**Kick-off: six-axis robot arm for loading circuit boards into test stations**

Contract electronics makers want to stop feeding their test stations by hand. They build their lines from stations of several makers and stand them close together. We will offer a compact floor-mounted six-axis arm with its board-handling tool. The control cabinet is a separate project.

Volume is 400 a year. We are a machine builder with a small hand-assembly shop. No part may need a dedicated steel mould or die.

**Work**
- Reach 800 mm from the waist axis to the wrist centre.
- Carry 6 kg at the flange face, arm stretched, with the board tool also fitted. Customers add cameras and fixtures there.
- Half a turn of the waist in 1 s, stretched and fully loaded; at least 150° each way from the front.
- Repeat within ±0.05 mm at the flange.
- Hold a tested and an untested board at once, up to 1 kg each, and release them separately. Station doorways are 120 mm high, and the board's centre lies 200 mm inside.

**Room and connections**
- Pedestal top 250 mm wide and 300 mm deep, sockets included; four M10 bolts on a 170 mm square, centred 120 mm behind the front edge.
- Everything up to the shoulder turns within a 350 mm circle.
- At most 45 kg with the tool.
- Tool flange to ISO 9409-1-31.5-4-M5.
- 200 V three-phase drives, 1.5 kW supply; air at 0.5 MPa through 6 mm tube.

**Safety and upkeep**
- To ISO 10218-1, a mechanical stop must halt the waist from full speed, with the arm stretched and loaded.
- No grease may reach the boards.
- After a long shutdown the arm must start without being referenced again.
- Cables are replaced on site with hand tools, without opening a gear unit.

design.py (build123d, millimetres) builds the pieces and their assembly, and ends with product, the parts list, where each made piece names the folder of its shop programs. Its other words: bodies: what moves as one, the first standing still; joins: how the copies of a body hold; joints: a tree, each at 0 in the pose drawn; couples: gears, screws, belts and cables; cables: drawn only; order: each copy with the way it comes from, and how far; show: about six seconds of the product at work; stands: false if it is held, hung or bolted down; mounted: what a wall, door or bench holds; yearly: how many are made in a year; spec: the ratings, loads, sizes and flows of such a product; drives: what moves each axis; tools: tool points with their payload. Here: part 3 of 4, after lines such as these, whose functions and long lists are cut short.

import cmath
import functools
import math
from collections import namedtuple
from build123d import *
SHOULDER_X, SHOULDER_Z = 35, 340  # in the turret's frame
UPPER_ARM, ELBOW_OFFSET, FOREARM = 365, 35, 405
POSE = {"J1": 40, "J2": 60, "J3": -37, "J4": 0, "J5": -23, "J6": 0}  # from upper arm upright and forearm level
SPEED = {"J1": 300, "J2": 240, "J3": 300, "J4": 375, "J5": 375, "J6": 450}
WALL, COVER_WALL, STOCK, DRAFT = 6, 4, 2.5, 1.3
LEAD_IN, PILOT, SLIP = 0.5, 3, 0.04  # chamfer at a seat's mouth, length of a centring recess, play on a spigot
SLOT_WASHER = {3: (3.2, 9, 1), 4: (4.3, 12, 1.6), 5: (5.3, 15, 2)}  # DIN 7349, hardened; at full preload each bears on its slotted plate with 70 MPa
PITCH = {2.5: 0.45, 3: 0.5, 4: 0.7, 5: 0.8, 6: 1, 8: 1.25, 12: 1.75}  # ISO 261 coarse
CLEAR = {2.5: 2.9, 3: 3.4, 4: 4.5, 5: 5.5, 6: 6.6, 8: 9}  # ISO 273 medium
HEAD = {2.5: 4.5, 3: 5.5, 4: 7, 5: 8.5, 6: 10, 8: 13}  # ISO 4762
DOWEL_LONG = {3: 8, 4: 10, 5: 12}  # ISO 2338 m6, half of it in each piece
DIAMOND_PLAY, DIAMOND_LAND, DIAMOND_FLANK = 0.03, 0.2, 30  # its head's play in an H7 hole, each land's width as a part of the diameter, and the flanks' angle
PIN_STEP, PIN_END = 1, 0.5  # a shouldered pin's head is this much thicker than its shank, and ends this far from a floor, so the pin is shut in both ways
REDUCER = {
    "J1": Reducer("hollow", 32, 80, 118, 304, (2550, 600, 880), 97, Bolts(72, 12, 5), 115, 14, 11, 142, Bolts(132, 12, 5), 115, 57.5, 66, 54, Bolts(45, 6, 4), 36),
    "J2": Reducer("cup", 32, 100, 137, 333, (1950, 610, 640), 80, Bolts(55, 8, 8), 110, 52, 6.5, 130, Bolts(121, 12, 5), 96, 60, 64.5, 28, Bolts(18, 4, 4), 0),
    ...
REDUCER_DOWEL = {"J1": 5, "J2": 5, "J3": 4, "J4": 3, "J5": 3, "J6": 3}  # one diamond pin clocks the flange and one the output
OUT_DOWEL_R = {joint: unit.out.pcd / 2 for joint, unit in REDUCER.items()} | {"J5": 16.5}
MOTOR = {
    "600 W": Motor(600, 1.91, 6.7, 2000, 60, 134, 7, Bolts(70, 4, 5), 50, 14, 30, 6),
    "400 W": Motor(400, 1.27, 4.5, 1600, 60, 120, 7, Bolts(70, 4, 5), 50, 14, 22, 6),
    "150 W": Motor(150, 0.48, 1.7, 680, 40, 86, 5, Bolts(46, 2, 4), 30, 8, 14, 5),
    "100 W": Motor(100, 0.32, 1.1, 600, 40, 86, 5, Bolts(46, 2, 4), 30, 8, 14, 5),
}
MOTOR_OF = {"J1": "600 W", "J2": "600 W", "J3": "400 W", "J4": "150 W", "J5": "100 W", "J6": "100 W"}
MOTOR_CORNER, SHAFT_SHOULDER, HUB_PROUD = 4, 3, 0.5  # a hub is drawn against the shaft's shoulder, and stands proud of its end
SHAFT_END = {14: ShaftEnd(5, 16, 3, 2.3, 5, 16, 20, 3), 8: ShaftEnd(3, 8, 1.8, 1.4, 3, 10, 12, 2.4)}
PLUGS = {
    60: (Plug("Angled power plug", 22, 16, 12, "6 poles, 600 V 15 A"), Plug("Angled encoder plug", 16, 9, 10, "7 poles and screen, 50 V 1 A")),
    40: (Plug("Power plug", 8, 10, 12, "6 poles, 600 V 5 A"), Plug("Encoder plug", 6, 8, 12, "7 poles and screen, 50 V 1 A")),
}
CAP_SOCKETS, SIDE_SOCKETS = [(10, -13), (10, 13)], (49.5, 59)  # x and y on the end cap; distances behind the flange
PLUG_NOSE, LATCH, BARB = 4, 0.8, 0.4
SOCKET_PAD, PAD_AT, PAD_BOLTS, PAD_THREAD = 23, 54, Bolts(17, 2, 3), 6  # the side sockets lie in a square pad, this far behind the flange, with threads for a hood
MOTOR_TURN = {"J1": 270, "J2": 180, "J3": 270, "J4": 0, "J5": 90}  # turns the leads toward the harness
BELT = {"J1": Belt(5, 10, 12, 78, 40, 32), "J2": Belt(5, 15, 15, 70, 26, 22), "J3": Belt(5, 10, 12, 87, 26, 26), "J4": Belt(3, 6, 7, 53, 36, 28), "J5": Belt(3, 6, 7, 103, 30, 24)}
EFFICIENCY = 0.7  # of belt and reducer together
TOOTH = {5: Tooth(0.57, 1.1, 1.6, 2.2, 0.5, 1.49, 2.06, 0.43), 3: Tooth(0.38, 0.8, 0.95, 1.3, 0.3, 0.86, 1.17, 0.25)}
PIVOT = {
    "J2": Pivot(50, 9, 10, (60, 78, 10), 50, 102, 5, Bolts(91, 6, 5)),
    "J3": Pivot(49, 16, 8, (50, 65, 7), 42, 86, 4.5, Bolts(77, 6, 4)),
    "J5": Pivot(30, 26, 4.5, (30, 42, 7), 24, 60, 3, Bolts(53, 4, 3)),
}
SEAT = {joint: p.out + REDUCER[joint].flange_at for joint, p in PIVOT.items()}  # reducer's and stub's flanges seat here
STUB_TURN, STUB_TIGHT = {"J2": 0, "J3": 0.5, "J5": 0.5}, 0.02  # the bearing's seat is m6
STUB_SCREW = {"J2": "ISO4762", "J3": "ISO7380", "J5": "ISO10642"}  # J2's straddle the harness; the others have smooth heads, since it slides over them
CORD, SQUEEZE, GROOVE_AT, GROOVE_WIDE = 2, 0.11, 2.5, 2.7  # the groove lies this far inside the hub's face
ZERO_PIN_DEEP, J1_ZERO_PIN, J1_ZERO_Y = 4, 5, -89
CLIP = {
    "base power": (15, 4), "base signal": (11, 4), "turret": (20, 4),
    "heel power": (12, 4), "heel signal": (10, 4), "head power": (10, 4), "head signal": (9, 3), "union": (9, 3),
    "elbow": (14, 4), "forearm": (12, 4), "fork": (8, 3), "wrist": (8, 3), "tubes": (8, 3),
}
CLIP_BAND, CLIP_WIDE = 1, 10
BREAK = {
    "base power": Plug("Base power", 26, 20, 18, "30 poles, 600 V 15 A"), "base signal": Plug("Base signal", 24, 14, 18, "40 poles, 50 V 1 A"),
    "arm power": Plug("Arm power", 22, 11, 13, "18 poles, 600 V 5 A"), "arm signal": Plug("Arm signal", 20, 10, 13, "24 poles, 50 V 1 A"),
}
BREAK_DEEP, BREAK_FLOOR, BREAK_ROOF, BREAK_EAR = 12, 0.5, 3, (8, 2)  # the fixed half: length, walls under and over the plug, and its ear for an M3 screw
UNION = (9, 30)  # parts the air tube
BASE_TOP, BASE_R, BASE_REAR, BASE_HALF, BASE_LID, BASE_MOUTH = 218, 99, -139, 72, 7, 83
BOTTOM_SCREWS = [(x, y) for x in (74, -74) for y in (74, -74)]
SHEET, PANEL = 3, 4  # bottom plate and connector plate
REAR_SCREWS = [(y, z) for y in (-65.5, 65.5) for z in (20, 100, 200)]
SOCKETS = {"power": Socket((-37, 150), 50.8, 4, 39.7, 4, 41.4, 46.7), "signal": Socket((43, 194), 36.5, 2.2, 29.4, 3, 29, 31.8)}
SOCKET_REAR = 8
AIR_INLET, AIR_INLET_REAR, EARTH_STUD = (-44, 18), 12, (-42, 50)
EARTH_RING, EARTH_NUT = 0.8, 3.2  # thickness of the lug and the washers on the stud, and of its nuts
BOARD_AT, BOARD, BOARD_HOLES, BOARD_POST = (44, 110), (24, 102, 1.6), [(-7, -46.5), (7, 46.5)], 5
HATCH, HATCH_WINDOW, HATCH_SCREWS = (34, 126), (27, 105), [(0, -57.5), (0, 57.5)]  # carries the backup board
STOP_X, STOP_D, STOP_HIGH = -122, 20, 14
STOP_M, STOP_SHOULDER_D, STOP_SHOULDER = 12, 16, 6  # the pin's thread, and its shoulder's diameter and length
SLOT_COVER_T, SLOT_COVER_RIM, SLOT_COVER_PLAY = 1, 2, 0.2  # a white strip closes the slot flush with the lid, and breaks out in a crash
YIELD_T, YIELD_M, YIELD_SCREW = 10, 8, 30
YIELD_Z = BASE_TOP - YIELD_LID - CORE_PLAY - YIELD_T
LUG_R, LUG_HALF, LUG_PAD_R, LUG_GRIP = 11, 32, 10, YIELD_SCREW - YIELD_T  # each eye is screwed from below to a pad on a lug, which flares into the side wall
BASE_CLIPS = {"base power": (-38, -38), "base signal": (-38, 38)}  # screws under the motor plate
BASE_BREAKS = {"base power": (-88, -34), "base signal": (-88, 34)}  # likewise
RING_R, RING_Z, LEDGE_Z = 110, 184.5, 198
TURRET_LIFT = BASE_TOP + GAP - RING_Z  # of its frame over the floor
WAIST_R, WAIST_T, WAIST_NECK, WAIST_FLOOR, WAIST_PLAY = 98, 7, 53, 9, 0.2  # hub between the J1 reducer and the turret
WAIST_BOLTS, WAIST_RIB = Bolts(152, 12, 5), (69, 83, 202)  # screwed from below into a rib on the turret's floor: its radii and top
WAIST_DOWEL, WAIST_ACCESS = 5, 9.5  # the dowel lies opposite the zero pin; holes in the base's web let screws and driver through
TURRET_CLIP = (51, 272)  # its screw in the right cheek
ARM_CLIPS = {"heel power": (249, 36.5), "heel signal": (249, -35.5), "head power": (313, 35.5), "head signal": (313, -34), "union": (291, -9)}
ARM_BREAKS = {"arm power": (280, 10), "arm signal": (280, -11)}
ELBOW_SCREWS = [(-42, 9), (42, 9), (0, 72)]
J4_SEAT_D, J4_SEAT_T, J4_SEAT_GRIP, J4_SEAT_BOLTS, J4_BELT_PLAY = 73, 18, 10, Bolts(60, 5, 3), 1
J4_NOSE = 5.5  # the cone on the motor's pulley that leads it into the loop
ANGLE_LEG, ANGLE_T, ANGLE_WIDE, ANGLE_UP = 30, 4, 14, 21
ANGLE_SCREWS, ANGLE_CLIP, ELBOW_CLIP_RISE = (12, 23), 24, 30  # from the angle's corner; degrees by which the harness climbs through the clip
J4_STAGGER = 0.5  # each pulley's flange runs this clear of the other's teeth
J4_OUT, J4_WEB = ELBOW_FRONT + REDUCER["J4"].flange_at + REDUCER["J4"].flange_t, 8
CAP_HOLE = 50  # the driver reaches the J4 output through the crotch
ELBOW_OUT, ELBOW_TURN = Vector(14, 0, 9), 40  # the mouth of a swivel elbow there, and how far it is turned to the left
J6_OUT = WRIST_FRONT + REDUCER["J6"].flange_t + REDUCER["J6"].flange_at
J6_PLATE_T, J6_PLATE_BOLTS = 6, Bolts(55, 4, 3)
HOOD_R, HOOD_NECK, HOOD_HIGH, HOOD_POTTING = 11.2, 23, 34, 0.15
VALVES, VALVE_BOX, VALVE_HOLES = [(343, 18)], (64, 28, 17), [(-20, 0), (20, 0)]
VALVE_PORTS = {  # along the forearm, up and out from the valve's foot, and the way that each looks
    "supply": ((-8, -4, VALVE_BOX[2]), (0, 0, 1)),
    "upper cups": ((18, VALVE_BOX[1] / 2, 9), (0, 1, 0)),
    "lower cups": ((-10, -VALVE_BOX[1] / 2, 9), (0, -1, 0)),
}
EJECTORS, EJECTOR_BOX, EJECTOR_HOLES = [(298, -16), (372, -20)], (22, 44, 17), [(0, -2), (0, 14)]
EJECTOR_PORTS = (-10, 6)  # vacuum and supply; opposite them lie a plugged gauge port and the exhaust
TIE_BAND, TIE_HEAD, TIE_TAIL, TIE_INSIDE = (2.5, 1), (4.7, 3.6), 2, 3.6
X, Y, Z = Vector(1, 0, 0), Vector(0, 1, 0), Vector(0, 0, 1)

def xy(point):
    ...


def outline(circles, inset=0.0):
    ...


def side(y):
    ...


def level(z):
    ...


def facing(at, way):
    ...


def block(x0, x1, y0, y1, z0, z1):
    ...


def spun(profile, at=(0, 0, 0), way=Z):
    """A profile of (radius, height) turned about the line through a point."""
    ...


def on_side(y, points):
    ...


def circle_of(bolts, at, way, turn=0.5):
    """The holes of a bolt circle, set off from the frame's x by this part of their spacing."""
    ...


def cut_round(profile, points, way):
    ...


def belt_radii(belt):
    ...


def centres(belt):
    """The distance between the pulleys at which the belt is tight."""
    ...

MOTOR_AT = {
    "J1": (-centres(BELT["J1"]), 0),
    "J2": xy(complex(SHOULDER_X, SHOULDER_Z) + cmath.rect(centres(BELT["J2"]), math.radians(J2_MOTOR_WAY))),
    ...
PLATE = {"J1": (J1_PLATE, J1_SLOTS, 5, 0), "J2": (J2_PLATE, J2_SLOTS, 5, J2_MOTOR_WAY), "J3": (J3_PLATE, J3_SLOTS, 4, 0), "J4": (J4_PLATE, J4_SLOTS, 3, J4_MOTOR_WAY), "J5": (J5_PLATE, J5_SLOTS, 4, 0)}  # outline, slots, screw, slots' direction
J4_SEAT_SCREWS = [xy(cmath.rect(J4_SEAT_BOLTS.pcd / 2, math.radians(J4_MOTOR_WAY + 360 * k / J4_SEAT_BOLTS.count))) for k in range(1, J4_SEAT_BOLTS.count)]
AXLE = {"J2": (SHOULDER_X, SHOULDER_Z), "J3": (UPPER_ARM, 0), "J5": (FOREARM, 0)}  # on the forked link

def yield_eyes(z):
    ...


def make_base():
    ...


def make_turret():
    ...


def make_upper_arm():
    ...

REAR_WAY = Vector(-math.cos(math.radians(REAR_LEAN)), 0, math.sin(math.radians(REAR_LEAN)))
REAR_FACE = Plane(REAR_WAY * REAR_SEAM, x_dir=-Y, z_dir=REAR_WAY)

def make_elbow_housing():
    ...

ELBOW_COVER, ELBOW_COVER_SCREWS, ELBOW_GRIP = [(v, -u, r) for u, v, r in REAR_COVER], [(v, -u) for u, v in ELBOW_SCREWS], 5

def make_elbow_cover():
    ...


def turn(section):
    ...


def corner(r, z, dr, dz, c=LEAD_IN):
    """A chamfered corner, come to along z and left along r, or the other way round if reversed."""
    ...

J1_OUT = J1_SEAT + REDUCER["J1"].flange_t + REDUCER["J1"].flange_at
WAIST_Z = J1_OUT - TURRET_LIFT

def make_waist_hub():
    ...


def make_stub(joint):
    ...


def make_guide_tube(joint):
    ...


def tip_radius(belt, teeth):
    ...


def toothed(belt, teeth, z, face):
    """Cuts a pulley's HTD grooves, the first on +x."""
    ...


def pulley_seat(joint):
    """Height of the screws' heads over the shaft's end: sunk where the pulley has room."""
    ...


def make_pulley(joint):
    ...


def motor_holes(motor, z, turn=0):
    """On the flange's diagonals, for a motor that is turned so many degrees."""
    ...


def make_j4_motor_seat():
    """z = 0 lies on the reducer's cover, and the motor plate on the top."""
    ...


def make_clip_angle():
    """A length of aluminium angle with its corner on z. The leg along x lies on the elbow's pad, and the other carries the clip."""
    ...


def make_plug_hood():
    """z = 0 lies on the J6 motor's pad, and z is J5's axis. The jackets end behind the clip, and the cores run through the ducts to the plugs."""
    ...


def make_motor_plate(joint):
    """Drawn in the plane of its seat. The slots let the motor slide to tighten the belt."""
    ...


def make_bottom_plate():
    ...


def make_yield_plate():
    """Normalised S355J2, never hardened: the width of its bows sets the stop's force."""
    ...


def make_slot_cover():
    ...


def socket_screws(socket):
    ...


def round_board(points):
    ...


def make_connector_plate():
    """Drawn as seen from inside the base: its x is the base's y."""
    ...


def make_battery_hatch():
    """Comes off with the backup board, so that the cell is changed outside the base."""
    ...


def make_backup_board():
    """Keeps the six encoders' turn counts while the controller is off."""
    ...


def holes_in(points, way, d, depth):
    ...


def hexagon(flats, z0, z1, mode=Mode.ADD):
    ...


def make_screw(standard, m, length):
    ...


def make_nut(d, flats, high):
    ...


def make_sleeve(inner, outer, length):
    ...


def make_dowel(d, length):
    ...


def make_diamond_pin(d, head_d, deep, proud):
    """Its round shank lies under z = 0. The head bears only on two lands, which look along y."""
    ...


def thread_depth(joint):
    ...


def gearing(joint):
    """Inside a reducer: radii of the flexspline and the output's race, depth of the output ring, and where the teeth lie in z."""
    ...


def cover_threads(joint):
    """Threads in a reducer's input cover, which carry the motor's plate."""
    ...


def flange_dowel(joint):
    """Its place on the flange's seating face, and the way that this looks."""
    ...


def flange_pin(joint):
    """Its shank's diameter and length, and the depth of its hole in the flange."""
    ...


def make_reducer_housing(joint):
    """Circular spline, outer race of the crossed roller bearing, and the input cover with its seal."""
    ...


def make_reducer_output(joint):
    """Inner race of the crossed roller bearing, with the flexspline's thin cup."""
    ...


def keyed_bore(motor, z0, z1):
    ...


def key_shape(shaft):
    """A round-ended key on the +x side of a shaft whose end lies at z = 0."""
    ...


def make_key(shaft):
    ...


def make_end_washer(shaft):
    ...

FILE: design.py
def make_wave_generator(joint):
    """The input shaft with its elliptical plug and flexible bearing, drawn round."""
    unit, (spline, _, ring, z0, z1) = REDUCER[joint], gearing(joint)
    hole, shaft, plug = unit.bore / 2, unit.in_d / 2, spline - 1.1
    tail = [(hole, 0.5), (hole + 2, 0.5), (hole + 2, ring + 0.5)] if unit.bore else [(0, ring + 0.5)]
    with BuildPart() as generator:
        turn([*tail, (shaft, ring + 0.5), (shaft, z0), (plug, z0), (plug, z1), (shaft, z1), *corner(shaft, unit.length, -1, -1), (hole, unit.length)])
        if unit.into:
            holes_in(circle_of(unit.into, Z * unit.length, Z), Z, unit.into.m, 2 * unit.into.m + 1)
        else:
            motor = MOTOR[MOTOR_OF[joint]]
            keyed_bore(motor, ring, unit.length)
            holes_in([Z * ring], -Z, SHAFT_END[motor.shaft].washer + 1, unit.length + SHAFT_SHOULDER - motor.reach - HUB_PROUD - ring)
    return generator.part


def rotor_section(motor, play=0.0):
    """Shaft, magnets, brake disc and encoder disc along the motor."""
    s, big, n = motor.shaft / 2 + play, motor.square * 0.27 + play, motor.length
    discs = [(0.14, 0.55, big), (0.66, 0.69, big * 1.4), (0.9, 0.92, big * 1.2)]
    return [(0, SHAFT_SHOULDER), (s + 2, SHAFT_SHOULDER), (s + 2, -play - 2), (s, -play - 2)] + [p for a, b, r in discs for p in ((s, play - a * n), (r, play - a * n), (r, -play - b * n), (s, -play - b * n))] + [(0, -play - 0.92 * n)]


def motor_sockets(motor):
    """The frames of the power and the encoder plug."""
    if motor.square == 60:
        return [Plane((x, y, -motor.length), x_dir=X, z_dir=-Z) for x, y in CAP_SOCKETS]
    return [Plane((-motor.square / 2, 0, -z), x_dir=Z, z_dir=-X) for z in SIDE_SOCKETS]


def plug_nose(plug):
    """The part that enters the socket, keyed by a cut corner, and the latch's tongue and barb beside it."""
    x, y = plug.long / 2 - 1, plug.wide / 2
    nose = Solid.extrude(Face(Wire.make_polygon([(-x, 1 - y, 0), (x - 1.5, 1 - y, 0), (x, 2.5 - y, 0), (x, y - 1, 0), (-x, y - 1, 0)])), -Z * PLUG_NOSE)
    inner, outer = y + 2 * BARB, y + 2 * BARB + LATCH
    tongue = [(inner, plug.high), (inner, -PLUG_NOSE), (outer, -PLUG_NOSE), (outer + BARB, 1.5 - PLUG_NOSE), (outer, 1.5 - PLUG_NOSE), (outer, plug.high)]
    return nose, Solid.extrude(Face(Wire.make_polygon([(-2, v, z) for v, z in tongue])), X * 4)


def socket_rooms(plug):
    """The hollows in a socket for the plug's nose, its latch and the barb."""
    y = plug.wide / 2 + 2 * BARB + LATCH
    return [plug_nose(plug)[0], block(-2.1, 2.1, plug.wide / 2, y, -PLUG_NOSE, 0), block(-2.1, 2.1, y, y + BARB + 0.1, -PLUG_NOSE, 1.55 - PLUG_NOSE)]


def socket_pad(motor):
    return Plane((-motor.square / 2, 0, -PAD_AT), x_dir=Z, z_dir=-X)


def pad_threads(motor):
    return [socket_pad(motor).from_local_coords(p) for p in circle_of(PAD_BOLTS, (0, 0, 0), Z)] if motor.square == 40 else []


def make_motor_case(size):
    motor = MOTOR[size]
    holes, body_corner = motor_holes(motor, 0), 2 * (motor.square / 2 - (motor.bolts.pcd - HEAD[motor.bolts.m] - 0.6) / 2 / math.sqrt(2))
    with BuildPart() as case:
        with BuildSketch():
            Rectangle(motor.square, motor.square)
            chamfer([v for v in vertices() if v.X * v.Y < 0], MOTOR_CORNER if motor.bolts.count == 4 else 2.5)
            chamfer([v for v in vertices() if v.X * v.Y > motor.square**2 / 4 - 1], MOTOR_CORNER if motor.bolts.count == 4 else body_corner)
        extrude(amount=-motor.flange)
        with BuildSketch(level(-motor.flange)):
            Rectangle(motor.square, motor.square)
            chamfer(vertices(), body_corner)
        extrude(amount=motor.flange - motor.length)
        turn([(0, 0), (motor.pilot / 2 - SLIP / 2, 0), (motor.pilot / 2 - SLIP / 2, 2.5), (0, 2.5)])
        holes_in(holes, Z, CLEAR[motor.bolts.m], motor.flange)
        if motor.square == 40:
            with BuildSketch(socket_pad(motor)):
                Rectangle(SOCKET_PAD, SOCKET_PAD)
            extrude(amount=-PAD_THREAD)
            holes_in(pad_threads(motor), -X, PAD_BOLTS.m, PAD_THREAD)
        for plane, plug in zip(motor_sockets(motor), PLUGS[motor.square]):
            add([plane * room for room in socket_rooms(plug)], mode=Mode.SUBTRACT)
        cut_round(rotor_section(motor, 0.3), [(0, 0, 0)], Z)
    return case.part


def make_plug(plug, latched=True):
    """It stands on z = 0 and latches when it is pushed home; the contacts are left out"""
    nose, tongue = plug_nose(plug)
    with BuildPart() as housing:
        with BuildSketch():
            RectangleRounded(plug.long, plug.wide, 1)
        extrude(amount=plug.high)
        add(nose)
        if latched:
            add([tongue, block(-2, 2, 0, plug.wide / 2 + 2 * BARB, plug.high - 1.5, plug.high)])
    return housing.part


def break_ear(plug, hand):
    """Where the screw of an in-line socket enters the face that it lies on."""
    return Vector(hand * (plug.long + BREAK_EAR[0]) / 2, -plug.wide / 2 - BREAK_FLOOR, -BREAK_DEEP / 2)


def make_break_socket(plug, hand):
    """The fixed half of an in-line connector, with its mouth on z = 0 and its ear to one hand."""
    ear, (wide, thick) = break_ear(plug, hand), BREAK_EAR
    with BuildPart() as housing:
        add(block(-plug.long / 2, plug.long / 2, ear.Y, plug.wide / 2 + BREAK_ROOF, -BREAK_DEEP, 0))
        with Locations(ear + Y * thick / 2):
            Box(wide, thick, wide)
        holes_in([ear], -Y, CLEAR[3], thick)
        add(socket_rooms(plug), mode=Mode.SUBTRACT)
    return housing.part


def make_union():
    """A straight push-in union, with its middle on z = 0."""
    r, end = UNION[0] / 2, UNION[1] / 2
    half = [(r, end - 2), (r - 1, end - 2), (r - 1, end - 1), (r, end - 1), (r, end), (2, end)]
    with BuildPart() as union:
        turn(half + [(x, -z) for x, z in half[::-1]])
    return union.part


def make_motor_rotor(size):
    motor = MOTOR[size]
    end, r = SHAFT_END[motor.shaft], motor.shaft / 2
    with BuildPart() as rotor:
        turn(rotor_section(motor))
        turn([(0, SHAFT_SHOULDER), (r, SHAFT_SHOULDER), *corner(r, motor.reach, -1, -1), (0, motor.reach)])
        add(Pos(Z * motor.reach) * key_shape(motor.shaft), mode=Mode.SUBTRACT)
        holes_in([Z * motor.reach], Z, end.m, 3 * end.m)
    return rotor.part


def make_motor_pulley(joint):
    """In its motor's frame. J4's has chamfered teeth and a cone in place of the outer flange, since it slides into the belt's loop; the collar of the reducer's pulley guides the belt there."""
    belt, motor = BELT[joint], MOTOR[MOTOR_OF[joint]]
    middle = MOTOR_FRAME[joint].to_local_coords(pulley_frames(joint)[2].offset(belt.face / 2).origin).Z - (J4_STAGGER if joint == "J4" else 0)
    face, tip, hub = max(belt.face, belt.width + 1), tip_radius(belt, belt.driver), SHAFT_END[motor.shaft].washer / 2 + 1
    z0, z1, rim, seat = middle - face / 2, middle + face / 2, tip + 0.4 * belt.pitch, motor.reach + HUB_PROUD
    outer = [(tip, z1 - 1), (tip - TOOTH[belt.pitch].depth - 0.3, z1 + 0.2), (hub + 0.5, z1 + J4_NOSE)] if joint == "J4" else [(tip, z1), (rim, z1), (rim, z1 + 1)]
    with BuildPart() as pulley:
        turn([(0, SHAFT_SHOULDER), (hub, SHAFT_SHOULDER), (hub, z0 - 1), (rim, z0 - 1), (rim, z0), (tip, z0), *outer, (hub, outer[-1][1]), (hub, seat), (0, seat)])
        toothed(belt, belt.driver, z0, face)
        keyed_bore(motor, SHAFT_SHOULDER, seat)
    return pulley.part


def belt_lean(belt):
    r1, r2 = belt_radii(belt)
    return math.asin((r1 - r2) / centres(belt))


def make_belt(joint):
    """Round the driven pulley at the origin and the motor's pulley on +x."""
    belt, tooth = BELT[joint], TOOTH[BELT[joint].pitch]
    (r1, r2), c, a = belt_radii(belt), centres(belt), belt_lean(belt)
    run, wrap = c * math.cos(a), r2 * (math.pi - 2 * a)

    def spot(s, h):
        if s < run:
            return cmath.rect(r1 + h, math.pi / 2 - a) + cmath.rect(s, -a)
        if s < run + wrap:
            return c + cmath.rect(r2 + h, math.pi / 2 - a - (s - run) / r2)
        if s < 2 * run + wrap:
            return c + cmath.rect(r2 + h, a - math.pi / 2) - cmath.rect(s - run - wrap, a)
        return cmath.rect(r1 + h, a - math.pi / 2 - (s - 2 * run - wrap) / r1)

    # Half a tooth, along the belt and down from its land: the root fillet's two ends and its middle
    crown_at = 1j * (tooth.high - tooth.crown)
    root_at = complex(math.sqrt((tooth.crown + tooth.root) ** 2 - (crown_at.imag - tooth.root) ** 2), tooth.root)
    toward = (crown_at - root_at) / abs(crown_at - root_at)
    half = [root_at + tooth.root * way / abs(way) for way in (toward, toward - 1j, -1j)]
    shape = [-p.conjugate() for p in half[::-1]] + [1j * tooth.high] + half
    teeth = [[xy(spot((k + 0.5) * belt.pitch + p.real, -tooth.land - p.imag)) for p in shape] for k in range(belt.teeth)]
    inside = [edge for a, b in zip(teeth, teeth[1:] + teeth[:1]) for edge in (*[Edge.make_three_point_arc(*a[k : k + 3]) for k in (0, 2, 4)], Edge.make_line(a[-1], b[0]))]
    with BuildPart() as loop:
        extrude(Face(outline([(0, 0, r1 + tooth.back), (c, 0, r2 + tooth.back)]), [Wire(inside)]), belt.width, dir=Z)
    return loop.part


def make_bearing_ring(joint, outer):
    """The inner ring carries the row of balls, drawn as a bead."""
    small, large, wide = PIVOT[joint].bearing
    r0, r1, mid = small / 2, large / 2, (small + large) / 4
    ball = 0.27 * (r1 - r0)
    with BuildPart() as ring:
        r, inward = (r1, -1) if outer else (r0, 1)
        turn([(mid - 0.2 * inward, 0), *corner(r, 0, inward, 1, 0.3)[::-1], *corner(r, wide, inward, -1, 0.3), (mid - 0.2 * inward, wide)])
        with Locations(Z * wide / 2):
            Torus(mid, ball + 0.1 * outer, mode=Mode.SUBTRACT if outer else Mode.ADD)
    return ring.part


def make_socket(socket):
    """A bayonet panel socket, whose square flange stands on z = 0."""
    t, r, hole = socket.thick, socket.barrel / 2, socket.hole / 2
    with BuildPart() as shell:
        with BuildSketch():
            RectangleRounded(socket.flange, socket.flange, 2)
        extrude(amount=t)
        turn([(0, -SOCKET_REAR), (hole, -SOCKET_REAR), (hole, t), (r, t), (r, t + 14), (r - 2, t + 14), (r - 2, t + 2), (0, t + 2)])
        add([spun([(0, r - 0.7), (1, r - 0.7), (1, r + 1.5), (0, r + 1.5)], Z * (t + 10), Y.rotate(Axis.Z, a)) for a in (0, 120, 240)])  # bayonet pins
        add(block(-1, 1, r - 3.2, r - 1.8, t + 2, t + 13))  # key
        holes_in([Vector(*p, t) - Vector(socket.at) for p in socket_screws(socket)], Z, CLEAR[socket.m], t)
    return shell.part


def clip_centre(size):
    """Of a P-clip's loop, from the screw's hole in its foot."""
    d, m = CLIP[size]
    return Vector(d / 2 + CLIP_BAND + HEAD[m] / 2 + 1, 0, d / 2 + CLIP_BAND)


def make_clip(size):
    """A P-clip on z = 0, whose loop lies along y."""
    (d, m), centre = CLIP[size], clip_centre(size)
    with BuildPart() as clip:
        with BuildSketch(Plane.XZ):
            with Locations((-m - 0.5, 0)):
                Rectangle(centre.X + m + 0.5, 2 * CLIP_BAND, align=Align.MIN)
            with Locations((centre.X, centre.Z)):
                Circle(d / 2 + CLIP_BAND)
                Circle(d / 2, mode=Mode.SUBTRACT)
        extrude(amount=CLIP_WIDE / 2, both=True)
        fillet(edges().filter_by(Axis.Z).group_by(Axis.X)[0], m)
        holes_in([Z * 2 * CLIP_BAND], Z, CLEAR[m], 2 * CLIP_BAND)
    return clip.part


def make_fitting(thread, reach, flats, high, hole):
    """A push-in fitting or a small gland: its hexagon stands on z = 0, its thread points to -z."""
    with BuildPart() as fitting:
        hexagon(flats, 0, high * 0.45)
        turn([(0, -reach), (thread / 2, -reach), (thread / 2, 0), (flats * 0.45, 0), (flats * 0.45, high - 2), (flats * 0.36, high - 2), (flats * 0.36, high - 1), (flats * 0.48, high - 1), (flats * 0.48, high), (0, high)])
        holes_in([Z * high], Z, hole, high + reach)
    return fitting.part


def make_elbow(hollow):
    """An air fitting or an angled plug on an M8 thread; tube or lead leaves along x."""
    with BuildPart() as elbow:
        hexagon(12, 0, 4)
        turn([(0, -6), (4, -6), (4, 0), (5, 0), (5, 12), (3.5, 14), (0, 14)])
        add(spun([(0, 0), (4.2, 0), (4.2, 12), (3.4, 12), (3.4, 13), (4.6, 13), (4.6, ELBOW_OUT.X), (0, ELBOW_OUT.X)], Z * ELBOW_OUT.Z, X))
        if hollow:
            holes_in([ELBOW_OUT], X, 4, ELBOW_OUT.X + 1)
            holes_in([-Z * 6], -Z, 4.2, ELBOW_OUT.Z + 8.5)
    return elbow.part


def make_o_ring(inside):
    with BuildPart() as ring:
        Torus((inside + CORD) / 2, CORD / 2)
    return ring.part


def make_stop_buffer():
    """A steel pin with a shoulder and a hexagon socket, in a bonded polyurethane sleeve."""
    r, shoulder, top = STOP_M / 2, STOP_SHOULDER_D / 2, STOP_SHOULDER + STOP_HIGH
    with BuildPart() as buffer:
        turn([(0, -YIELD_T), *corner(r, -YIELD_T, -1, 1, 1)[::-1], (r, 0), (shoulder, 0), (shoulder, STOP_SHOULDER), (STOP_D / 2, STOP_SHOULDER), *corner(STOP_D / 2, top, -1, -1, 2), (0, top)])
        hexagon(6, top - 5, top, Mode.SUBTRACT)
    return buffer.part


def make_grommet():
    """A blind grommet: its head lies on z = 0, its lip springs out behind the wall."""
    r = CAP_HOLE / 2
    with BuildPart() as grommet:
        turn([(0, 0), (r - 2, 0), (r - 2, -WALL - 3), (r - 0.5, -WALL - 3), (r + 0.7, -WALL), (r, -WALL), (r, 0), (r + 3, 0), (r + 2, 2), (0, 2)])
    return grommet.part

def make_valve():
    """Body between two coils, with its manual override."""
    long, wide, high = VALVE_BOX
    with BuildPart() as valve:
        with BuildSketch():
            RectangleRounded(long, wide, 1.5)
        extrude(amount=high)
        add([block(x - 0.4, x + 0.4, -wide, wide, high - 0.6, high) for x in (-14, 14)], mode=Mode.SUBTRACT)
        turn([(0, high), (2.5, high), (2.5, high + 1.5), (0, high + 1.5)])
        holes_in([Vector(u, v, high) for u, v in VALVE_HOLES], Z, CLEAR[3], high)
        for (u, v, w), way in VALVE_PORTS.values():
            holes_in([Vector(-u, v, w)], Vector(way), 4, 7)
    return valve.part


def make_valve_plug():
    with BuildPart() as plug:
        with BuildSketch():
            RectangleRounded(12, 13, 1.5)
        extrude(amount=15)
    return plug.part


def make_ejector():
    wide, long, high = EJECTOR_BOX
    with BuildPart() as ejector:
        with BuildSketch():
            RectangleRounded(wide, long, 2)
        extrude(amount=high)
        holes_in([Vector(u, v, high) for u, v in EJECTOR_HOLES], Z, CLEAR[3], high)
        for way in (X, -X):
            holes_in([way * wide / 2 + Vector(0, v, high / 2) for v in EJECTOR_PORTS], way, 5, 4.5)
    return ejector.part


def make_silencer():
    with BuildPart() as silencer:
        hexagon(8, 0, 3)
        turn([(0, -4), (2.5, -4), (2.5, 0), (3.8, 0), (3.8, 4), (2.6, 13), (0, 13)])
    return silencer.part


def make_port_plug():
    with BuildPart() as plug:
        hexagon(8, 0, 3)
        turn([(0, -4), (2.5, -4), (2.5, 0), (0, 0)])
    return plug.part


def make_cable_tie():
    """Drawn tight round two 4 mm tubes that lie along z, with its tail cut short."""
    (wide, thick), (head, high) = TIE_BAND, TIE_HEAD
    with BuildPart() as tie:
        with BuildSketch():
            SlotCenterToCenter(4, TIE_INSIDE + 2 * thick)
            with Locations((0, (TIE_INSIDE + high) / 2 + thick)):
                Rectangle(head / 2 + TIE_TAIL, thick, align=(Align.MIN, Align.MAX))
            SlotCenterToCenter(4, TIE_INSIDE, mode=Mode.SUBTRACT)
        extrude(amount=wide / 2, both=True)
        with Locations((0, (TIE_INSIDE + high) / 2)):
            Box(head, high, head)
    return tie.part


def make_cup():
    """A bellows cup on its M5 nipple."""
    with BuildPart() as cup:
        turn([(1, -4), (2.5, -4), (2.5, 0), (5, 0), (5, 7), (9, 10), (5.5, 13), (10, 18), (9, 18), (4, 13), (1, 9)])
    return cup.part


# ================================================================ the pieces, and where their copies stand
WHITE, BRIGHT, CAST = "#f1f1ee paint", "bright aluminium", "aluminium A356"  # castings come from the foundry heat treated to T6, which has no step of its own
BAR_STOCK, SHEET_STOCK, ANGLE_STOCK, HOOD_STOCK = "aluminium 6061-T6", "aluminium 5052-H32", "aluminium 6063-T6", "PA12"
YIELD_STOCK, STRIP_STOCK = "structural steel S355", "ABS"
PIECES, MAKERS, COPIES, BODIES, JOINS, COUPLES = {}, {}, {}, {}, [], []


def made(name, maker, material, finish, **more):
    PIECES[name] = {"folder": name.lower().replace(" ", "_"), "material": material, "finish": finish, **more}
    MAKERS[name] = maker
    return name


def bought(name, maker, sold_as, **more):
    PIECES[name], MAKERS[name] = {"bought": sold_as, **more}, maker
    return name


def threads(points, way, d, depth, male=False, pitch=None):
    return [{"male": male, "d": d, "pitch": pitch or PITCH[d], "from": list(p), "to": list(p - way * depth)} for p in points]


LINKS = ["base", "turret", "upper arm", "elbow", "forearm", "wrist", "flange"]
FRAME = {"base": Rot(0, 0, 180)}  # the connectors look to the right
JOINT = {  # place on the link before, turn to its zero, and axis
    "J1": (Pos(0, 0, TURRET_LIFT), Rot(), Z),
    "J2": (Pos(SHOULDER_X, 0, SHOULDER_Z), Rot(0, -90, 0), Y),
    "J3": (Pos(UPPER_ARM, 0, 0), Rot(0, 90, 0), Y),
    "J4": (Pos(0, 0, ELBOW_OFFSET), Rot(), X),
    "J5": (Pos(FOREARM, 0, 0), Rot(), Y),
    "J6": (Pos(), Rot(), X),
}
CARRIER, MOVED = dict(zip(JOINT, LINKS)), dict(zip(JOINT, LINKS[1:]))
for joint, (shift, zero, axis) in JOINT.items():
    FRAME[MOVED[joint]] = FRAME[CARRIER[joint]] * shift * zero * Rot(*(axis * POSE[joint]))


def world(link, point):
    return (FRAME[link] * Pos(point)).position


def heading(link, way):
    return world(link, way) - FRAME[link].position


def put(piece, link, place=Pos(), body=None):
    """A copy at a place in a link's frame; gives the copy's name."""
    COPIES.setdefault(piece, []).append(FRAME[link] * (place.location if isinstance(place, Plane) else place))
    name = f"{piece}-{len(COPIES[piece])}"
    BODIES.setdefault(body or link, []).append(name)
    return name


def step(copies, link, way, travel=None):
    copies = [copies] if isinstance(copies, str) else copies
    return {"put": copies, "from": list(heading(link, way)), "travel": travel or 40}


def screws(m, length, link, seats, way, standard="ISO4762", body=None):
    """Screws whose heads bear at the seats, as a step of the order. All are class 10.9 or 12.9, and go in with thread locker."""
    kind = {"ISO4762": "Cap screw", "ISO7380": "Button screw", "ISO10642": "Countersunk screw"}[standard]
    piece = bought(f"{kind} M{m}x{length}", functools.partial(make_screw, standard, m, length), f"{standard} M{m}x{length}", finish="blackened steel" if m > 4 else "zinc steel")
    return step([put(piece, link, facing(p, way), body) for p in seats], link, way, length + m + 2)


def group(name, steps, link, way, travel):
    return [{"group": name, "steps": steps}, step(f"@{name}", link, way, travel)]


def first(copies):
    return {"put": [copies] if isinstance(copies, str) else copies}


def at(plane, points):
    return [plane.from_local_coords(p) for p in points]


def dowel(d, link, point, way, pressed_in):
    """A dowel, m6, with its middle at a point, as a step of the order."""
    long = DOWEL_LONG[d]
    piece = bought(f"Dowel pin {d}x{long}", functools.partial(make_dowel, d + 0.01, long), f"ISO2338 {d}x{long}")
    copy = put(piece, link, facing(point - way * long / 2, way))
    JOINS.append([copy, pressed_in, "press"])
    return step(copy, link, way, long)


def diamond_pin(d, link, point, way, outward, pressed_in, lengths=None, shoulder=PIN_STEP):
    """Its shank is pressed in flush with a face that looks this way. The lands lie across the line that runs outward from the pilot or the round dowel."""
    (deep, proud), head = lengths or (DOWEL_LONG[d] // 2,) * 2, d + shoulder
    kind = "Shouldered diamond" if head > d else "Small-head diamond" if head < d else "Diamond"
    name = f"{kind} pin {head}x{deep + proud:g}"
    sold_as = f"diamond locating pin, hardened and ground, shank {d} m6 x {deep}, head {head - DIAMOND_PLAY:g} x {proud}"
    piece = bought(name, functools.partial(make_diamond_pin, d, head, deep, proud), sold_as, material="tool steel", finish="ground steel")
    copy = put(piece, link, Plane(point, x_dir=outward, z_dir=way))
    JOINS.append([copy, pressed_in, "press"])
    return step(copy, link, way, deep + proud)


CLIPPED, PARTED = {}, {}


def clip(name, link, screw, way, toward, length, size=None):
    """A P-clip and its screw, on a face that looks this way; the loop lies toward one side of the screw."""
    size = size or name
    (d, m), plane = CLIP[size], Plane(screw, x_dir=toward, z_dir=way)
    piece = bought(f"P-clip {d}", functools.partial(make_clip, size), f"cushioned P-clip {d}, {CLIP_WIDE} wide, for M{m}, DIN 3016", material="steel", finish="black rubber", grams=round(d / 3))
    CLIPPED[name] = plane.from_local_coords(clip_centre(size))
    NAMED[f"{name} clip"] = put(piece, link, plane)
    return [step(NAMED[f"{name} clip"], link, way, 15), screws(m, length, link, [plane.origin + way * 2 * CLIP_BAND], way)]


def harness_break(name, link, screw, way, toward):
    """An in-line connector along x, on a face that looks this way and toward one side of its screw. The latch lies on top, and the live half has the socket contacts."""
    plug, across = BREAK[name], way.cross(X)
    hand = -round(across.dot(toward))
    frame = PARTED[name] = Plane(Plane(screw, x_dir=across, z_dir=X).from_local_coords(-break_ear(plug, hand)), x_dir=across, z_dir=X)
    look = dict(material="PA6", finish="white plastic")
    socket = put(bought(f"{plug.name} socket", functools.partial(make_break_socket, plug, hand), f"keyed in-line crimp socket with mounting ear, {plug.rating}", **look), link, frame)
    free = put(bought(f"{plug.name} plug", functools.partial(make_plug, plug), f"keyed in-line crimp plug with latch, {plug.rating}", **look), link, frame)
    JOINS.append([free, socket, "snap"])
    return [step(socket, link, way), screws(3, 8, link, [screw + way * BREAK_EAR[1]], way), {"put": [free], "path": [list(heading(link, move)) for move in (X * 2 * PLUG_NOSE, way * 50)]}]


def slot_screws(name, m, length, link, seats, way, standard, travel):
    """Screws through slots, each with a thick washer that is captive on it."""
    _, outer, thick = SLOT_WASHER[m]
    piece = bought(f"Slot washer M{m}", functools.partial(make_sleeve, *SLOT_WASHER[m]), f"thick washer DIN 7349 for M{m}, {outer} x {thick}, hardened to 300 HV, captive on its screw", material="steel", finish="zinc steel")
    steps = []
    for k, seat in enumerate(seats, 1):
        bench = [first(put(piece, link, facing(seat, way))), screws(m, length, link, [seat + way * thick], way, standard)]
        steps += group(f"{name} {k}", bench, link, way, travel)
    return steps


# Each reducer's output face, with z toward its input: on the link that carries it, and on the link that it moves
UNIT = {
    "J1": (facing(Z * J1_OUT, -Z), facing(Z * WAIST_Z, -Z)),
    "J4": (facing((J4_OUT, 0, ELBOW_OFFSET), -X), facing(X * J4_OUT, -X)),
    "J6": (facing(X * J6_OUT, -X), facing(X * J6_OUT, -X)),
    **{joint: (facing((x, PIVOT[joint].out, z), Y), facing(Y * PIVOT[joint].out, Y)) for joint, (x, z) in AXLE.items()},
}
# Each motor plate's frame; the motor bears on its upper face
PLATE_FRAME = {
    "J1": level(J1_OUT - REDUCER["J1"].case_end - MOTOR["600 W"].plate),
    "J4": Plane((J4_OUT - REDUCER["J4"].case_end - J4_SEAT_T, 0, ELBOW_OFFSET), x_dir=-Y, z_dir=-X),
    **{joint: side(SEAT[joint] + MOTOR[MOTOR_OF[joint]].plate) for joint in AXLE},
}
J6_PLATE = facing(X * (J6_OUT - REDUCER["J6"].case_end - J6_PLATE_T), X)
MOTOR_FRAME = {joint: Plane(p.from_local_coords((*MOTOR_AT[joint], MOTOR[MOTOR_OF[joint]].plate)), x_dir=p.y_dir, z_dir=-p.z_dir) * Rot(0, 0, MOTOR_TURN[joint]) for joint, p in PLATE_FRAME.items()}
MOTOR_FRAME = {**{joint: Plane(place) for joint, place in MOTOR_FRAME.items()}, "J6": J6_PLATE}
DRIVES, ROTORS, NAMED = [], [], {}


def pulley_frames(joint):
    """The belt's frame at the reducer's input end, and the two pulleys' frames with their grooves on the belt's teeth."""
    unit, belt = UNIT[joint][0], BELT[joint]
    (r1, r2), c, a = belt_radii(belt), centres(belt), belt_lean(belt)
    end = unit.offset(REDUCER[joint].length)
    toward = end.to_local_coords(MOTOR_FRAME[joint].origin)
    turned = lambda x, angle: Plane(frame.from_local_coords((x, 0)), x_dir=frame.x_dir * math.cos(angle) + frame.y_dir * math.sin(angle), z_dir=frame.z_dir)
    frame = Plane(end.origin, x_dir=end.x_dir * toward.X + end.y_dir * toward.Y, z_dir=end.z_dir)
    return frame, turned(0, math.pi / 2 - a + belt.pitch / 2 / r1), turned(c, math.pi / 2 - a + (c * math.cos(a) - belt.pitch / 2) / r2)


def rotor_joint(name, link, plane):
    ROTORS.append({"name": name, "type": "hinge", "on": link, "moves": name, "at": list(world(link, plane.origin)), "axis": list(heading(link, plane.z_dir))})


def reducer(joint):
    """A joint's reducer on the bench, where the pin is pressed into its flange."""
    unit, (fixed, moving), link = REDUCER[joint], UNIT[joint], CARRIER[joint]
    sold_as = f"strain wave reducer, {unit.name} unit {unit.size} with crossed roller bearing, {unit.ratio} to 1, {unit.rated} N m"
    points, m = cover_threads(joint)
    into = threads(circle_of(unit.into, Z * unit.length, Z), Z, unit.into.m, 2 * unit.into.m + 1) if unit.into else []
    housing = bought(f"{joint} reducer housing", functools.partial(make_reducer_housing, joint), sold_as, material="alloy steel", finish="chrome" if joint == "J6" else "grey steel", grams=unit.grams[0], threads=threads(points, Z, m, 2 * m + 1))
    output = bought(f"{joint} flexspline", functools.partial(make_reducer_output, joint), sold_as, material="alloy steel", finish="bright steel", grams=unit.grams[1], threads=threads(circle_of(unit.out, (0, 0, 0), -Z), -Z, unit.out.m, thread_depth(joint)))
    generator = bought(f"{joint} wave generator", functools.partial(make_wave_generator, joint), sold_as, material="alloy steel", finish="bright steel", grams=unit.grams[2], threads=into)
    spin = pulley_frames(joint)[1].offset(-unit.length) if joint in BELT else fixed
    copies = [put(housing, link, fixed), put(output, MOVED[joint], moving), put(generator, link, spin, f"{joint} input")]
    rotor_joint(f"{joint} input", link, fixed)
    sense = round(JOINT[joint][2].dot(fixed.z_dir))
    COUPLES.append({"follows": f"{joint} input", "drive": joint, "ratio": -unit.ratio * sense, "between": [copies[2], copies[1]], "unit": True})
    (spot, way), (shank, deep, _), head = flange_dowel(joint), flange_pin(joint), REDUCER_DOWEL[joint]
    return [first(copies), diamond_pin(shank, link, fixed.from_local_coords(spot), fixed.z_dir * way.Z, fixed.x_dir, copies[0], (deep, DOWEL_LONG[head] // 2), head - shank)]


def pinned_hub(joint, copy):
    """What a reducer drives gets the output's pin on the bench, so that no pressing force passes through the reducer's bearing."""
    seat = UNIT[joint][1]
    return [first(copy), diamond_pin(REDUCER_DOWEL[joint], MOVED[joint], seat.from_local_coords(X * OUT_DOWEL_R[joint]), seat.z_dir, seat.x_dir, copy)]


def reducer_set(joint, way, travel):
    return group(f"{joint} reducer set", reducer(joint), CARRIER[joint], way, travel)


def shaft_frame(joint):
    """A motor's frame, turned with its rotor, and the body that the rotor belongs to."""
    frame = MOTOR_FRAME[joint]
    return (Plane(frame.origin, x_dir=pulley_frames(joint)[2].x_dir, z_dir=frame.z_dir), f"{joint} motor") if joint in BELT else (frame, f"{joint} input")


def motor(joint):
    """A joint's motor gets its key, and is screwed to its plate."""
    size, frame, link, unit = MOTOR_OF[joint], MOTOR_FRAME[joint], CARRIER[joint], REDUCER[joint]
    sheet, (spin, body) = MOTOR[size], shaft_frame(joint)
    end = SHAFT_END[sheet.shaft]
    sold_as = f"AC servo motor {sheet.square} frame, short robot series, 200 V {size}, {sheet.torque} N m, {sheet.peak} N m peak, 6500 rpm, keyed shaft {sheet.shaft} x {sheet.reach} tapped M{end.m}, with 24 V brake and 17 bit multi-turn encoder that reads its thermal protector"
    case = bought(f"Servo motor {size}", functools.partial(make_motor_case, size), sold_as, material="aluminium", finish="black paint", grams=round(0.78 * sheet.grams), threads=threads(pad_threads(sheet), -X, PAD_BOLTS.m, PAD_THREAD))
    rotor = bought(f"Servo rotor {size}", functools.partial(make_motor_rotor, size), sold_as, material="steel", finish="bright steel", grams=round(0.22 * sheet.grams), threads=threads([Z * sheet.reach], Z, end.m, 3 * end.m))
    key = bought(f"Key {end.key}x{end.long}", functools.partial(make_key, sheet.shaft), f"parallel key DIN 6885 A {end.key} x {end.key} x {end.long}", material="steel", finish="bright steel")
    copies = NAMED[f"{joint} servo"] = [put(case, link, frame), put(rotor, link, spin, body)]
    gain = unit.ratio * EFFICIENCY * (BELT[joint].driven / BELT[joint].driver if joint in BELT else 1)
    DRIVES.append({"joint": joint, "by": copies, "rated": min(unit.rated, gain * sheet.torque), "peak": min(unit.peak, gain * sheet.peak), "speed": SPEED[joint], "brake": True})
    bench = [first(copies), step(put(key, link, spin.offset(sheet.reach), body), link, spin.x_dir, 10)]
    length = 12 if sheet.flange == 7 else 10
    return [*group(f"{joint} servo", bench, link, -frame.z_dir, 40), screws(sheet.bolts.m, length, link, at(frame, motor_holes(sheet, -sheet.flange)), -frame.z_dir)]


def end_screw(joint):
    """Washer and screw that draw a keyed hub against the shaft's shoulder."""
    link, sheet, (spin, body) = CARRIER[joint], MOTOR[MOTOR_OF[joint]], shaft_frame(joint)
    end, seat = SHAFT_END[sheet.shaft], spin.offset(sheet.reach + HUB_PROUD)
    washer = bought(f"End washer {end.washer}", functools.partial(make_end_washer, sheet.shaft), f"countersunk shaft end washer {end.washer} x {end.thick} for M{end.m}", material="steel", finish="blackened steel")
    return [step(put(washer, link, seat, body), link, spin.z_dir, 20), screws(end.m, end.screw, link, [seat.offset(end.thick).origin], spin.z_dir, "ISO10642", body)]


def plug_frames(joint):
    return [Plane(MOTOR_FRAME[joint].location * plane.location) for plane in motor_sockets(MOTOR[MOTOR_OF[joint]])]


def plugs(joint):
    """Each is pushed home through the opening of the nearest cover; J1's and J4's before their motors slide in."""
    link, steps = CARRIER[joint], []
    for frame, plug in zip(plug_frames(joint), PLUGS[MOTOR[MOTOR_OF[joint]].square]):
        piece = bought(plug.name, functools.partial(make_plug, plug), f"keyed servo {plug.name.lower()} with latch, {plug.rating}", material="PA6", finish="black plastic")
        copy = put(piece, link, frame)
        JOINS.append([copy, NAMED[f"{joint} servo"][0], "snap"])
        moves = [frame.z_dir * 20, -Y * 60] if joint == "J5" else [frame.z_dir * 30]
        steps.append({"put": [copy], "path": [list(heading(link, move)) for move in moves]})
    return steps


HOOD_FRAME = Plane(J6_PLATE.location * socket_pad(MOTOR["100 W"]).location)


def hood_steps():
    """Both J6 plugs go in and come out by the hood's head. They have no latches: its two screws hold them, and one of these the clip."""
    link, way = "wrist", HOOD_FRAME.z_dir
    hood, inserts = put(made("J6 plug hood", make_plug_hood, HOOD_STOCK, "white plastic"), link, HOOD_FRAME), []
    for frame, plug in zip(plug_frames("J6"), PLUGS[40]):
        piece = bought(f"{plug.name} insert", functools.partial(make_plug, plug, False), f"keyed servo {plug.name.lower()} without latch, {plug.rating}", material="PA6", finish="black plastic")
        inserts.append(put(piece, link, frame))
        JOINS.append([inserts[-1], hood, "glue"])
    upper, lower = at(HOOD_FRAME, circle_of(PAD_BOLTS, Z * HOOD_NECK, Z))
    steps = group("J6 plug set", [first(hood), step(inserts, link, -way, 20)], link, way, 40)
    return steps + [screws(PAD_BOLTS.m, 30, link, [lower + way * 2 * CLIP_BAND], way), *clip("wrist", link, upper, way, Z, 30)]


def flange_screws(joint, length, from_input=True):
    unit, plane = REDUCER[joint], UNIT[joint][0]
    z = unit.flange_at + unit.flange_t * from_input
    return screws(unit.flange.m, length, CARRIER[joint], at(plane, circle_of(unit.flange, Z * z, Z)), plane.z_dir * (1 if from_input else -1))


def output_screws(joint, grip, length, standard="ISO4762"):
    out, plane = REDUCER[joint].out, UNIT[joint][1]
    return screws(out.m, length, MOVED[joint], at(plane, circle_of(out, -Z * grip, Z)), -plane.z_dir, standard)


def driven_pulley(joint, length):
    into, link, frame = REDUCER[joint].into, CARRIER[joint], pulley_frames(joint)[1]
    piece = made(f"{joint} pulley", functools.partial(make_pulley, joint), BAR_STOCK, BRIGHT)
    NAMED[joint] = put(piece, link, frame, f"{joint} input")
    return [step(NAMED[joint], link, frame.z_dir, 25), screws(into.m, length, link, at(frame, circle_of(into, Z * pulley_seat(joint), Z)), frame.z_dir, body=f"{joint} input")]


def motor_set(joint, way, travel, length, standard="ISO4762"):
    """Plate, motor and pulley are joined on the bench, then slid in and screwed through the slots. Where a belt runs over the screws, they have button heads."""
    link, belt, (spin, body), sheet, (_, slots, m, _) = CARRIER[joint], BELT[joint], shaft_frame(joint), MOTOR[MOTOR_OF[joint]], PLATE[joint]
    plate_copy = put(made(f"{joint} motor plate", functools.partial(make_motor_plate, joint), BAR_STOCK, BRIGHT), link, PLATE_FRAME[joint])
    bench = [first(plate_copy), *motor(joint)]
    piece = bought(f"Motor pulley {belt.pitch}M {belt.driver}", functools.partial(make_motor_pulley, joint), f"timing pulley HTD {belt.pitch}M, {belt.driver} teeth, {belt.width} mm belt, bore {sheet.shaft} H7 with keyway" + ", one flange, tapered hub" * (joint == "J4"), material="aluminium", finish=BRIGHT)
    pulley = NAMED[body] = put(piece, link, spin, body)
    rotor_joint(body, link, pulley_frames(joint)[2])
    bench += [step(pulley, link, spin.z_dir, 30), *end_screw(joint)]
    before, after = (plugs(joint), []) if joint in ("J1", "J4") else ([], plugs(joint))
    heads = [(u, v, sheet.plate * (joint == "J4")) for u, v in slots]
    return [*group(f"{joint} motor set", bench + before, link, way, travel), *slot_screws(f"{joint} slot screw", m, length, link, at(PLATE_FRAME[joint], heads), way, standard, travel), *after]


def belt_step(joint):
    belt = BELT[joint]
    piece = bought(f"{joint} belt", functools.partial(make_belt, joint), f"timing belt round-tooth {belt.pitch} mm, {belt.width} wide, endless, {belt.teeth * belt.pitch} long, {belt.teeth} teeth, high-torque, glass cord", material="rubber", finish="black rubber", flexible=True)
    copy = put(piece, CARRIER[joint], pulley_frames(joint)[0].offset((belt.face - belt.width) / 2))
    COUPLES.append({"follows": f"{joint} motor", "drive": f"{joint} input", "between": [NAMED[f"{joint} motor"], NAMED[joint]], "belt": copy})
    return {"put": [copy], "in_place": "wound"}  # the endless belt is slipped on with the motor slid in, then tightened


def stub_set(joint, length):
    """The bearing is pressed on its stub, and both go through the fork's right arm into the hub."""
    pivot, link, (x, z) = PIVOT[joint], CARRIER[joint], AXLE[joint]
    frame, (small, large, wide) = facing((x, -SEAT[joint], z), -Y), pivot.bearing
    stub = put(made(f"{joint} bearing stub", functools.partial(make_stub, joint), "steel C45", "blackened steel"), link, frame)
    sold_as = f"thin section bearing {small} x {large} x {wide}, radial, sealed"
    inner, outer = [bought(f"{joint} bearing {name} ring", functools.partial(make_bearing_ring, joint, name == "outer"), sold_as, material="bearing steel", finish="ground steel") for name in ("inner", "outer")]
    rings = [put(inner, link, facing((x, -pivot.hub, z), Y)), put(outer, MOVED[joint], facing(-Y * pivot.hub, Y))]
    JOINS.append([rings[0], stub, "press"])
    seats = at(frame, circle_of(pivot.stub, Z * (pivot.stub_t - 0.09 * (STUB_SCREW[joint] == "ISO10642")), Z, STUB_TURN[joint]))
    return [*group(f"{joint} stub set", [first(stub), step(rings, link, Y, 15)], link, -Y, 60), screws(pivot.stub.m, length, link, seats, -Y, STUB_SCREW[joint])]


def sealed_hub(joint, piece, travel):
    """A link gets its pin and its O-ring on the bench, and is slid into the fork along the upper arm."""
    link, inside = MOVED[joint], REDUCER[joint].body
    ring = bought(f"{joint} O-ring", functools.partial(make_o_ring, inside), f"ORING {inside}x{CORD}", material="rubber NBR", finish="black rubber")
    hub, seal = put(piece, link), put(ring, link, facing(Y * (PIVOT[joint].hub - GROOVE_AT - GROOVE_WIDE / 2), Y))
    return group(f"{joint} hub", [*pinned_hub(joint, hub), step(seal, link, Y, 10)], "upper arm", X, travel)


def cover(piece, link, way, points, y, m, length, place=None):
    place = place or (Pos() if way.Y > 0 else Rot(180, 0, 0))
    return [step(put(piece, link, place), link, way), screws(m, length, link, on_side(way.Y * y, points), way)]


def fitting(name, sold_as, sizes, finish, pitch=None):
    thread, reach = sizes[:2]
    return bought(name, functools.partial(make_fitting, *sizes), sold_as, material="brass", finish=finish, threads=threads([Vector()], Z, thread, reach, True, pitch))


def waist_steps():
    """The turret is screwed to its hub from below, through the base's web, before the J1 motor goes in."""
    link, waist, top = "turret", Pos(Z * WAIST_Z), RING_Z + WAIST_T
    steps = [first(put(made("Base", make_base, CAST, WHITE), "base")), *reducer_set("J1", Z, 180), flange_screws("J1", 20, False)]
    steps += [step(put(made("J1 guide tube", functools.partial(make_guide_tube, "J1"), "acetal (POM)", "white plastic"), link, waist), link, Z, 190)]
    hub = put(made("Waist hub", make_waist_hub, CAST, BRIGHT), link, waist)
    steps += [*group("J1 hub", [*pinned_hub("J1", hub), dowel(WAIST_DOWEL, link, Vector(0, -J1_ZERO_Y, top), Z, hub)], link, Z, 130), output_screws("J1", WAIST_FLOOR, 16)]
    steps += [step(put(made("Turret", make_turret, CAST, WHITE), link), link, Z)]
    return steps + [screws(WAIST_BOLTS.m, 16, link, circle_of(WAIST_BOLTS, Z * RING_Z, -Z), -Z)]


def stop_steps():
    """The yield plate slides in through the rear opening, and comes out that way with the turret in place."""
    link = "base"
    absorber = put(made("J1 yield plate", make_yield_plate, YIELD_STOCK, "zinc steel"), link, Pos(Z * YIELD_Z))
    strip = put(made("Stop slot cover", make_slot_cover, STRIP_STOCK, "#f1f1ee plastic"), link, Pos(Z * (BASE_TOP - SLOT_COVER_T)))
    JOINS.append([strip, "Base-1", "glue"])  # elastic polyurethane adhesive on the recess's rim
    sold_as = f"stop pin M{STOP_M} x {YIELD_T} with shoulder {STOP_SHOULDER_D} x {STOP_SHOULDER}, class 12.9, with a bonded polyurethane buffer {STOP_D} x {STOP_HIGH}"
    buffer = bought("J1 stop", make_stop_buffer, sold_as, material="steel", finish="black rubber", grams=33, threads=threads([Vector()], Z, STOP_M, YIELD_T, True))
    steps = [step(absorber, link, -X, 100), screws(YIELD_M, YIELD_SCREW, link, yield_eyes(YIELD_Z - LUG_GRIP), -Z)]
    return steps + [step(strip, link, Z), step(put(buffer, link, Pos(STOP_X, 0, YIELD_Z + YIELD_T)), link, Z)]

def base_steps():
    link, rear = "base", Plane((BASE_REAR - PANEL, 0, 0), x_dir=Y, z_dir=X)
    outside = lambda y, z: facing(rear.from_local_coords((y, z)), -X)
    steps = [*motor_set("J1", -Z, 210, 16), *driven_pulley("J1", 16), belt_step("J1")]
    bench = [first(put(made("Connector plate", make_connector_plate, SHEET_STOCK, BRIGHT), link, rear))]
    for name, socket in SOCKETS.items():
        sold_as = {"power": "bayonet panel socket VG 95234, shell 28, 37 crimp pins size 16, 500 V 22 A", "signal": "panel socket MS3122E20-41P, 41 crimp pins, 600 V 7.5 A"}[name]
        piece = bought(f"{name.capitalize()} socket", functools.partial(make_socket, socket), sold_as, material="aluminium", finish="nickel", grams=round(socket.hole**2 / 22))
        bench += [step(put(piece, link, outside(*socket.at)), link, -X), screws(socket.m, 2 * socket.m, link, at(rear, [(y, z, -socket.thick) for y, z in socket_screws(socket)]), -X)]
    bench += [step(put(fitting("Air inlet", "bulkhead push-in fitting M12x1, 6 to 4 mm tube", (12, AIR_INLET_REAR, 14, 12, 4.2), "nickel", 1), link, outside(*AIR_INLET)), link, -X)]
    bench += [step(put(bought("Air inlet nut", functools.partial(make_nut, 12, 18, 6), "ISO4035 M12x1"), link, rear.offset(PANEL).location * Pos(*AIR_INLET)), link, X)]
    # The earth stud is screwed through the plate from inside, onto the frame's own lug, and locked by a nut outside. The fixed earth wire goes between the two washers, under a nut of its own.
    ring, inside = functools.partial(make_sleeve, 4.3, 8, EARTH_RING), facing(rear.from_local_coords((*EARTH_STUD, PANEL)), X)
    stack = [bought("Earth lock washer", ring, "toothed lock washer 4.3 x 8 x 0.8", material="steel", finish="zinc steel"), bought("Earth lug", ring, "crimp ring lug M4", material="copper", finish="tin"), bought("Earth stud", functools.partial(make_screw, "ISO4762", 4, 20), "ISO4762 M4x20", finish="stainless steel")]
    bench += [step(put(piece, link, inside.offset(EARTH_RING * k)), link, X) for k, piece in enumerate(stack)]
    nut, washer = bought("Earth nut", functools.partial(make_nut, 4, 7, EARTH_NUT), "ISO4032 M4"), bought("Earth washer", functools.partial(make_sleeve, 4.3, 9, EARTH_RING), "ISO7089 M4")
    bench += [step(put(piece, link, outside(*EARTH_STUD).offset(out)), link, -X) for piece, out in ((nut, 0), (washer, EARTH_NUT), (washer, EARTH_NUT + EARTH_RING), (nut, EARTH_NUT + 2 * EARTH_RING))]
    spacer = bought("Board spacer", functools.partial(make_sleeve, 3.2, 6, BOARD_POST), f"nylon spacer sleeve 3.2 x 6 x {BOARD_POST}", material="PA6", finish="white plastic")
    steps += [*group("connector set", bench, link, -X, 50), screws(4, 10, link, at(rear, REAR_SCREWS), -X)]
    bench = [first(put(made("Battery hatch", make_battery_hatch, SHEET_STOCK, BRIGHT), link, rear.offset(-PANEL))), step([put(spacer, link, rear.location * Pos(*p)) for p in round_board(BOARD_HOLES)], link, X)]
    bench += [step(put(made("Backup board", make_backup_board, "FR4", "green"), link, rear.offset(BOARD_POST).location * Pos(*BOARD_AT)), link, X), screws(3, 10, link, at(rear.offset(BOARD_POST + BOARD[2]), round_board(BOARD_HOLES)), X)]
    steps += [*group("battery set", bench, link, -X, 40), screws(4, 8, link, at(rear.offset(-PANEL), round_board(HATCH_SCREWS)), -X)]
    for name, (x, y) in BASE_CLIPS.items():
        outward = Y * math.copysign(1, y)
        steps += harness_break(name, link, PLATE_FRAME["J1"].from_local_coords(BASE_BREAKS[name]), -Z, outward)
        steps += clip(name, link, PLATE_FRAME["J1"].from_local_coords((x, y)), -Z, outward, 6)
    return steps + [step(put(made("Bottom plate", make_bottom_plate, SHEET_STOCK, BRIGHT), link, Pos(0, 0, 0.5)), link, -Z), screws(4, 10, link, [Vector(x, y, 0.62) for x, y in BOTTOM_SCREWS], -Z, "ISO10642")]


def fork_clip(name, joint, spot, toward, length):
    return clip(name, CARRIER[joint], on_side(-SEAT[joint] - STOCK, [spot])[0], -Y, toward, length)


def arm_harness_steps():
    link, steps = "upper arm", []
    for name, (x, z) in ARM_BREAKS.items():
        steps += harness_break(name, link, Vector(x, -SEAT["J3"] - STOCK, z), -Y, Z * math.copysign(1, z))
    clips = {name: fork_clip(name, "J3", (x, z), Z * math.copysign(1, -z), 10) for name, (x, z) in ARM_CLIPS.items()}
    _, screw = clips.pop("union")
    union = put(bought("Air union", make_union, "straight push-in union, 4 mm tube", material="PBT-GF30", finish="black plastic", grams=4), link, facing(CLIPPED["union"], X))
    JOINS.append([union, NAMED["union clip"], "clamp"])
    steps += [*group("union set", [first(NAMED["union clip"]), step(union, link, X)], link, -Y, 30), screw]
    return steps + [one for pair in clips.values() for one in pair]


def shoulder_steps():
    steps = [*sealed_hub("J2", made("Upper arm", make_upper_arm, CAST, WHITE), 150), *reducer_set("J2", Y, 100), flange_screws("J2", 16), output_screws("J2", PIVOT["J2"].web, 20)]
    return steps + [*stub_set("J2", 14), *motor_set("J2", Y, 190, 16, "ISO7380"), *driven_pulley("J2", 16), belt_step("J2"), *fork_clip("turret", "J2", TURRET_CLIP, -X, 10)]


ELBOW_CLIP_WAY = X.rotate(Axis.Y, -ELBOW_CLIP_RISE)


def elbow_steps():
    """J4's belt is laid in its horseshoe on the bench. The motor's pulley finds the open loop by its cone, and the span is seen and gauged through the plate's notch."""
    link = "elbow"
    steps = [*sealed_hub("J3", made("Elbow housing", make_elbow_housing, CAST, WHITE), 190), *reducer_set("J3", Y, 80), flange_screws("J3", 14), output_screws("J3", PIVOT["J3"].web, 16)]
    steps += [*stub_set("J3", 12), *motor_set("J3", Y, 160, 16, "ISO7380"), *driven_pulley("J3", 14), belt_step("J3"), *arm_harness_steps()]
    seat = PLATE_FRAME["J4"].offset(-J4_SEAT_T)
    bench = [*reducer("J4"), *driven_pulley("J4", 12), step(put(made("J4 motor seat", make_j4_motor_seat, BAR_STOCK, BRIGHT), link, seat), link, -X)]
    bench += [screws(J4_SEAT_BOLTS.m, 16, link, at(seat.offset(J4_SEAT_GRIP), J4_SEAT_SCREWS), -X)]
    drive = motor_set("J4", -X, 130, 14)
    steps += [*group("J4 reducer set", bench + [belt_step("J4")], link, X, 70), flange_screws("J4", 14, False)]
    angle = Plane(REAR_FACE.from_local_coords((0, ANGLE_UP, ANGLE_T)), x_dir=Y, z_dir=-REAR_FACE.y_dir)
    bench = [first(put(made("Clip angle", make_clip_angle, ANGLE_STOCK, BRIGHT), link, angle)), *clip("elbow", link, angle.from_local_coords(Y * ANGLE_CLIP), -Y, Y.cross(ELBOW_CLIP_WAY), 6)]
    steps += [{"group": "elbow clip set", "steps": bench}, {"put": ["@elbow clip set"], "path": [list(heading(link, move)) for move in (REAR_WAY * 2 + REAR_FACE.y_dir * 25, REAR_WAY * 50)]}]
    steps += [screws(3, 10, link, at(angle, [(x, 0.09) for x in ANGLE_SCREWS]), REAR_WAY, "ISO10642"), *drive]
    lid = put(made("Elbow cover", make_elbow_cover, CAST, WHITE), link, Plane(REAR_FACE.origin, x_dir=REAR_FACE.y_dir, z_dir=REAR_FACE.y_dir.cross(REAR_WAY)))
    return steps + [{"put": [lid], "from": list(heading(link, -X)), "travel": 40}, screws(3, 10, link, at(REAR_FACE.offset(ELBOW_GRIP), ELBOW_SCREWS), REAR_WAY)]
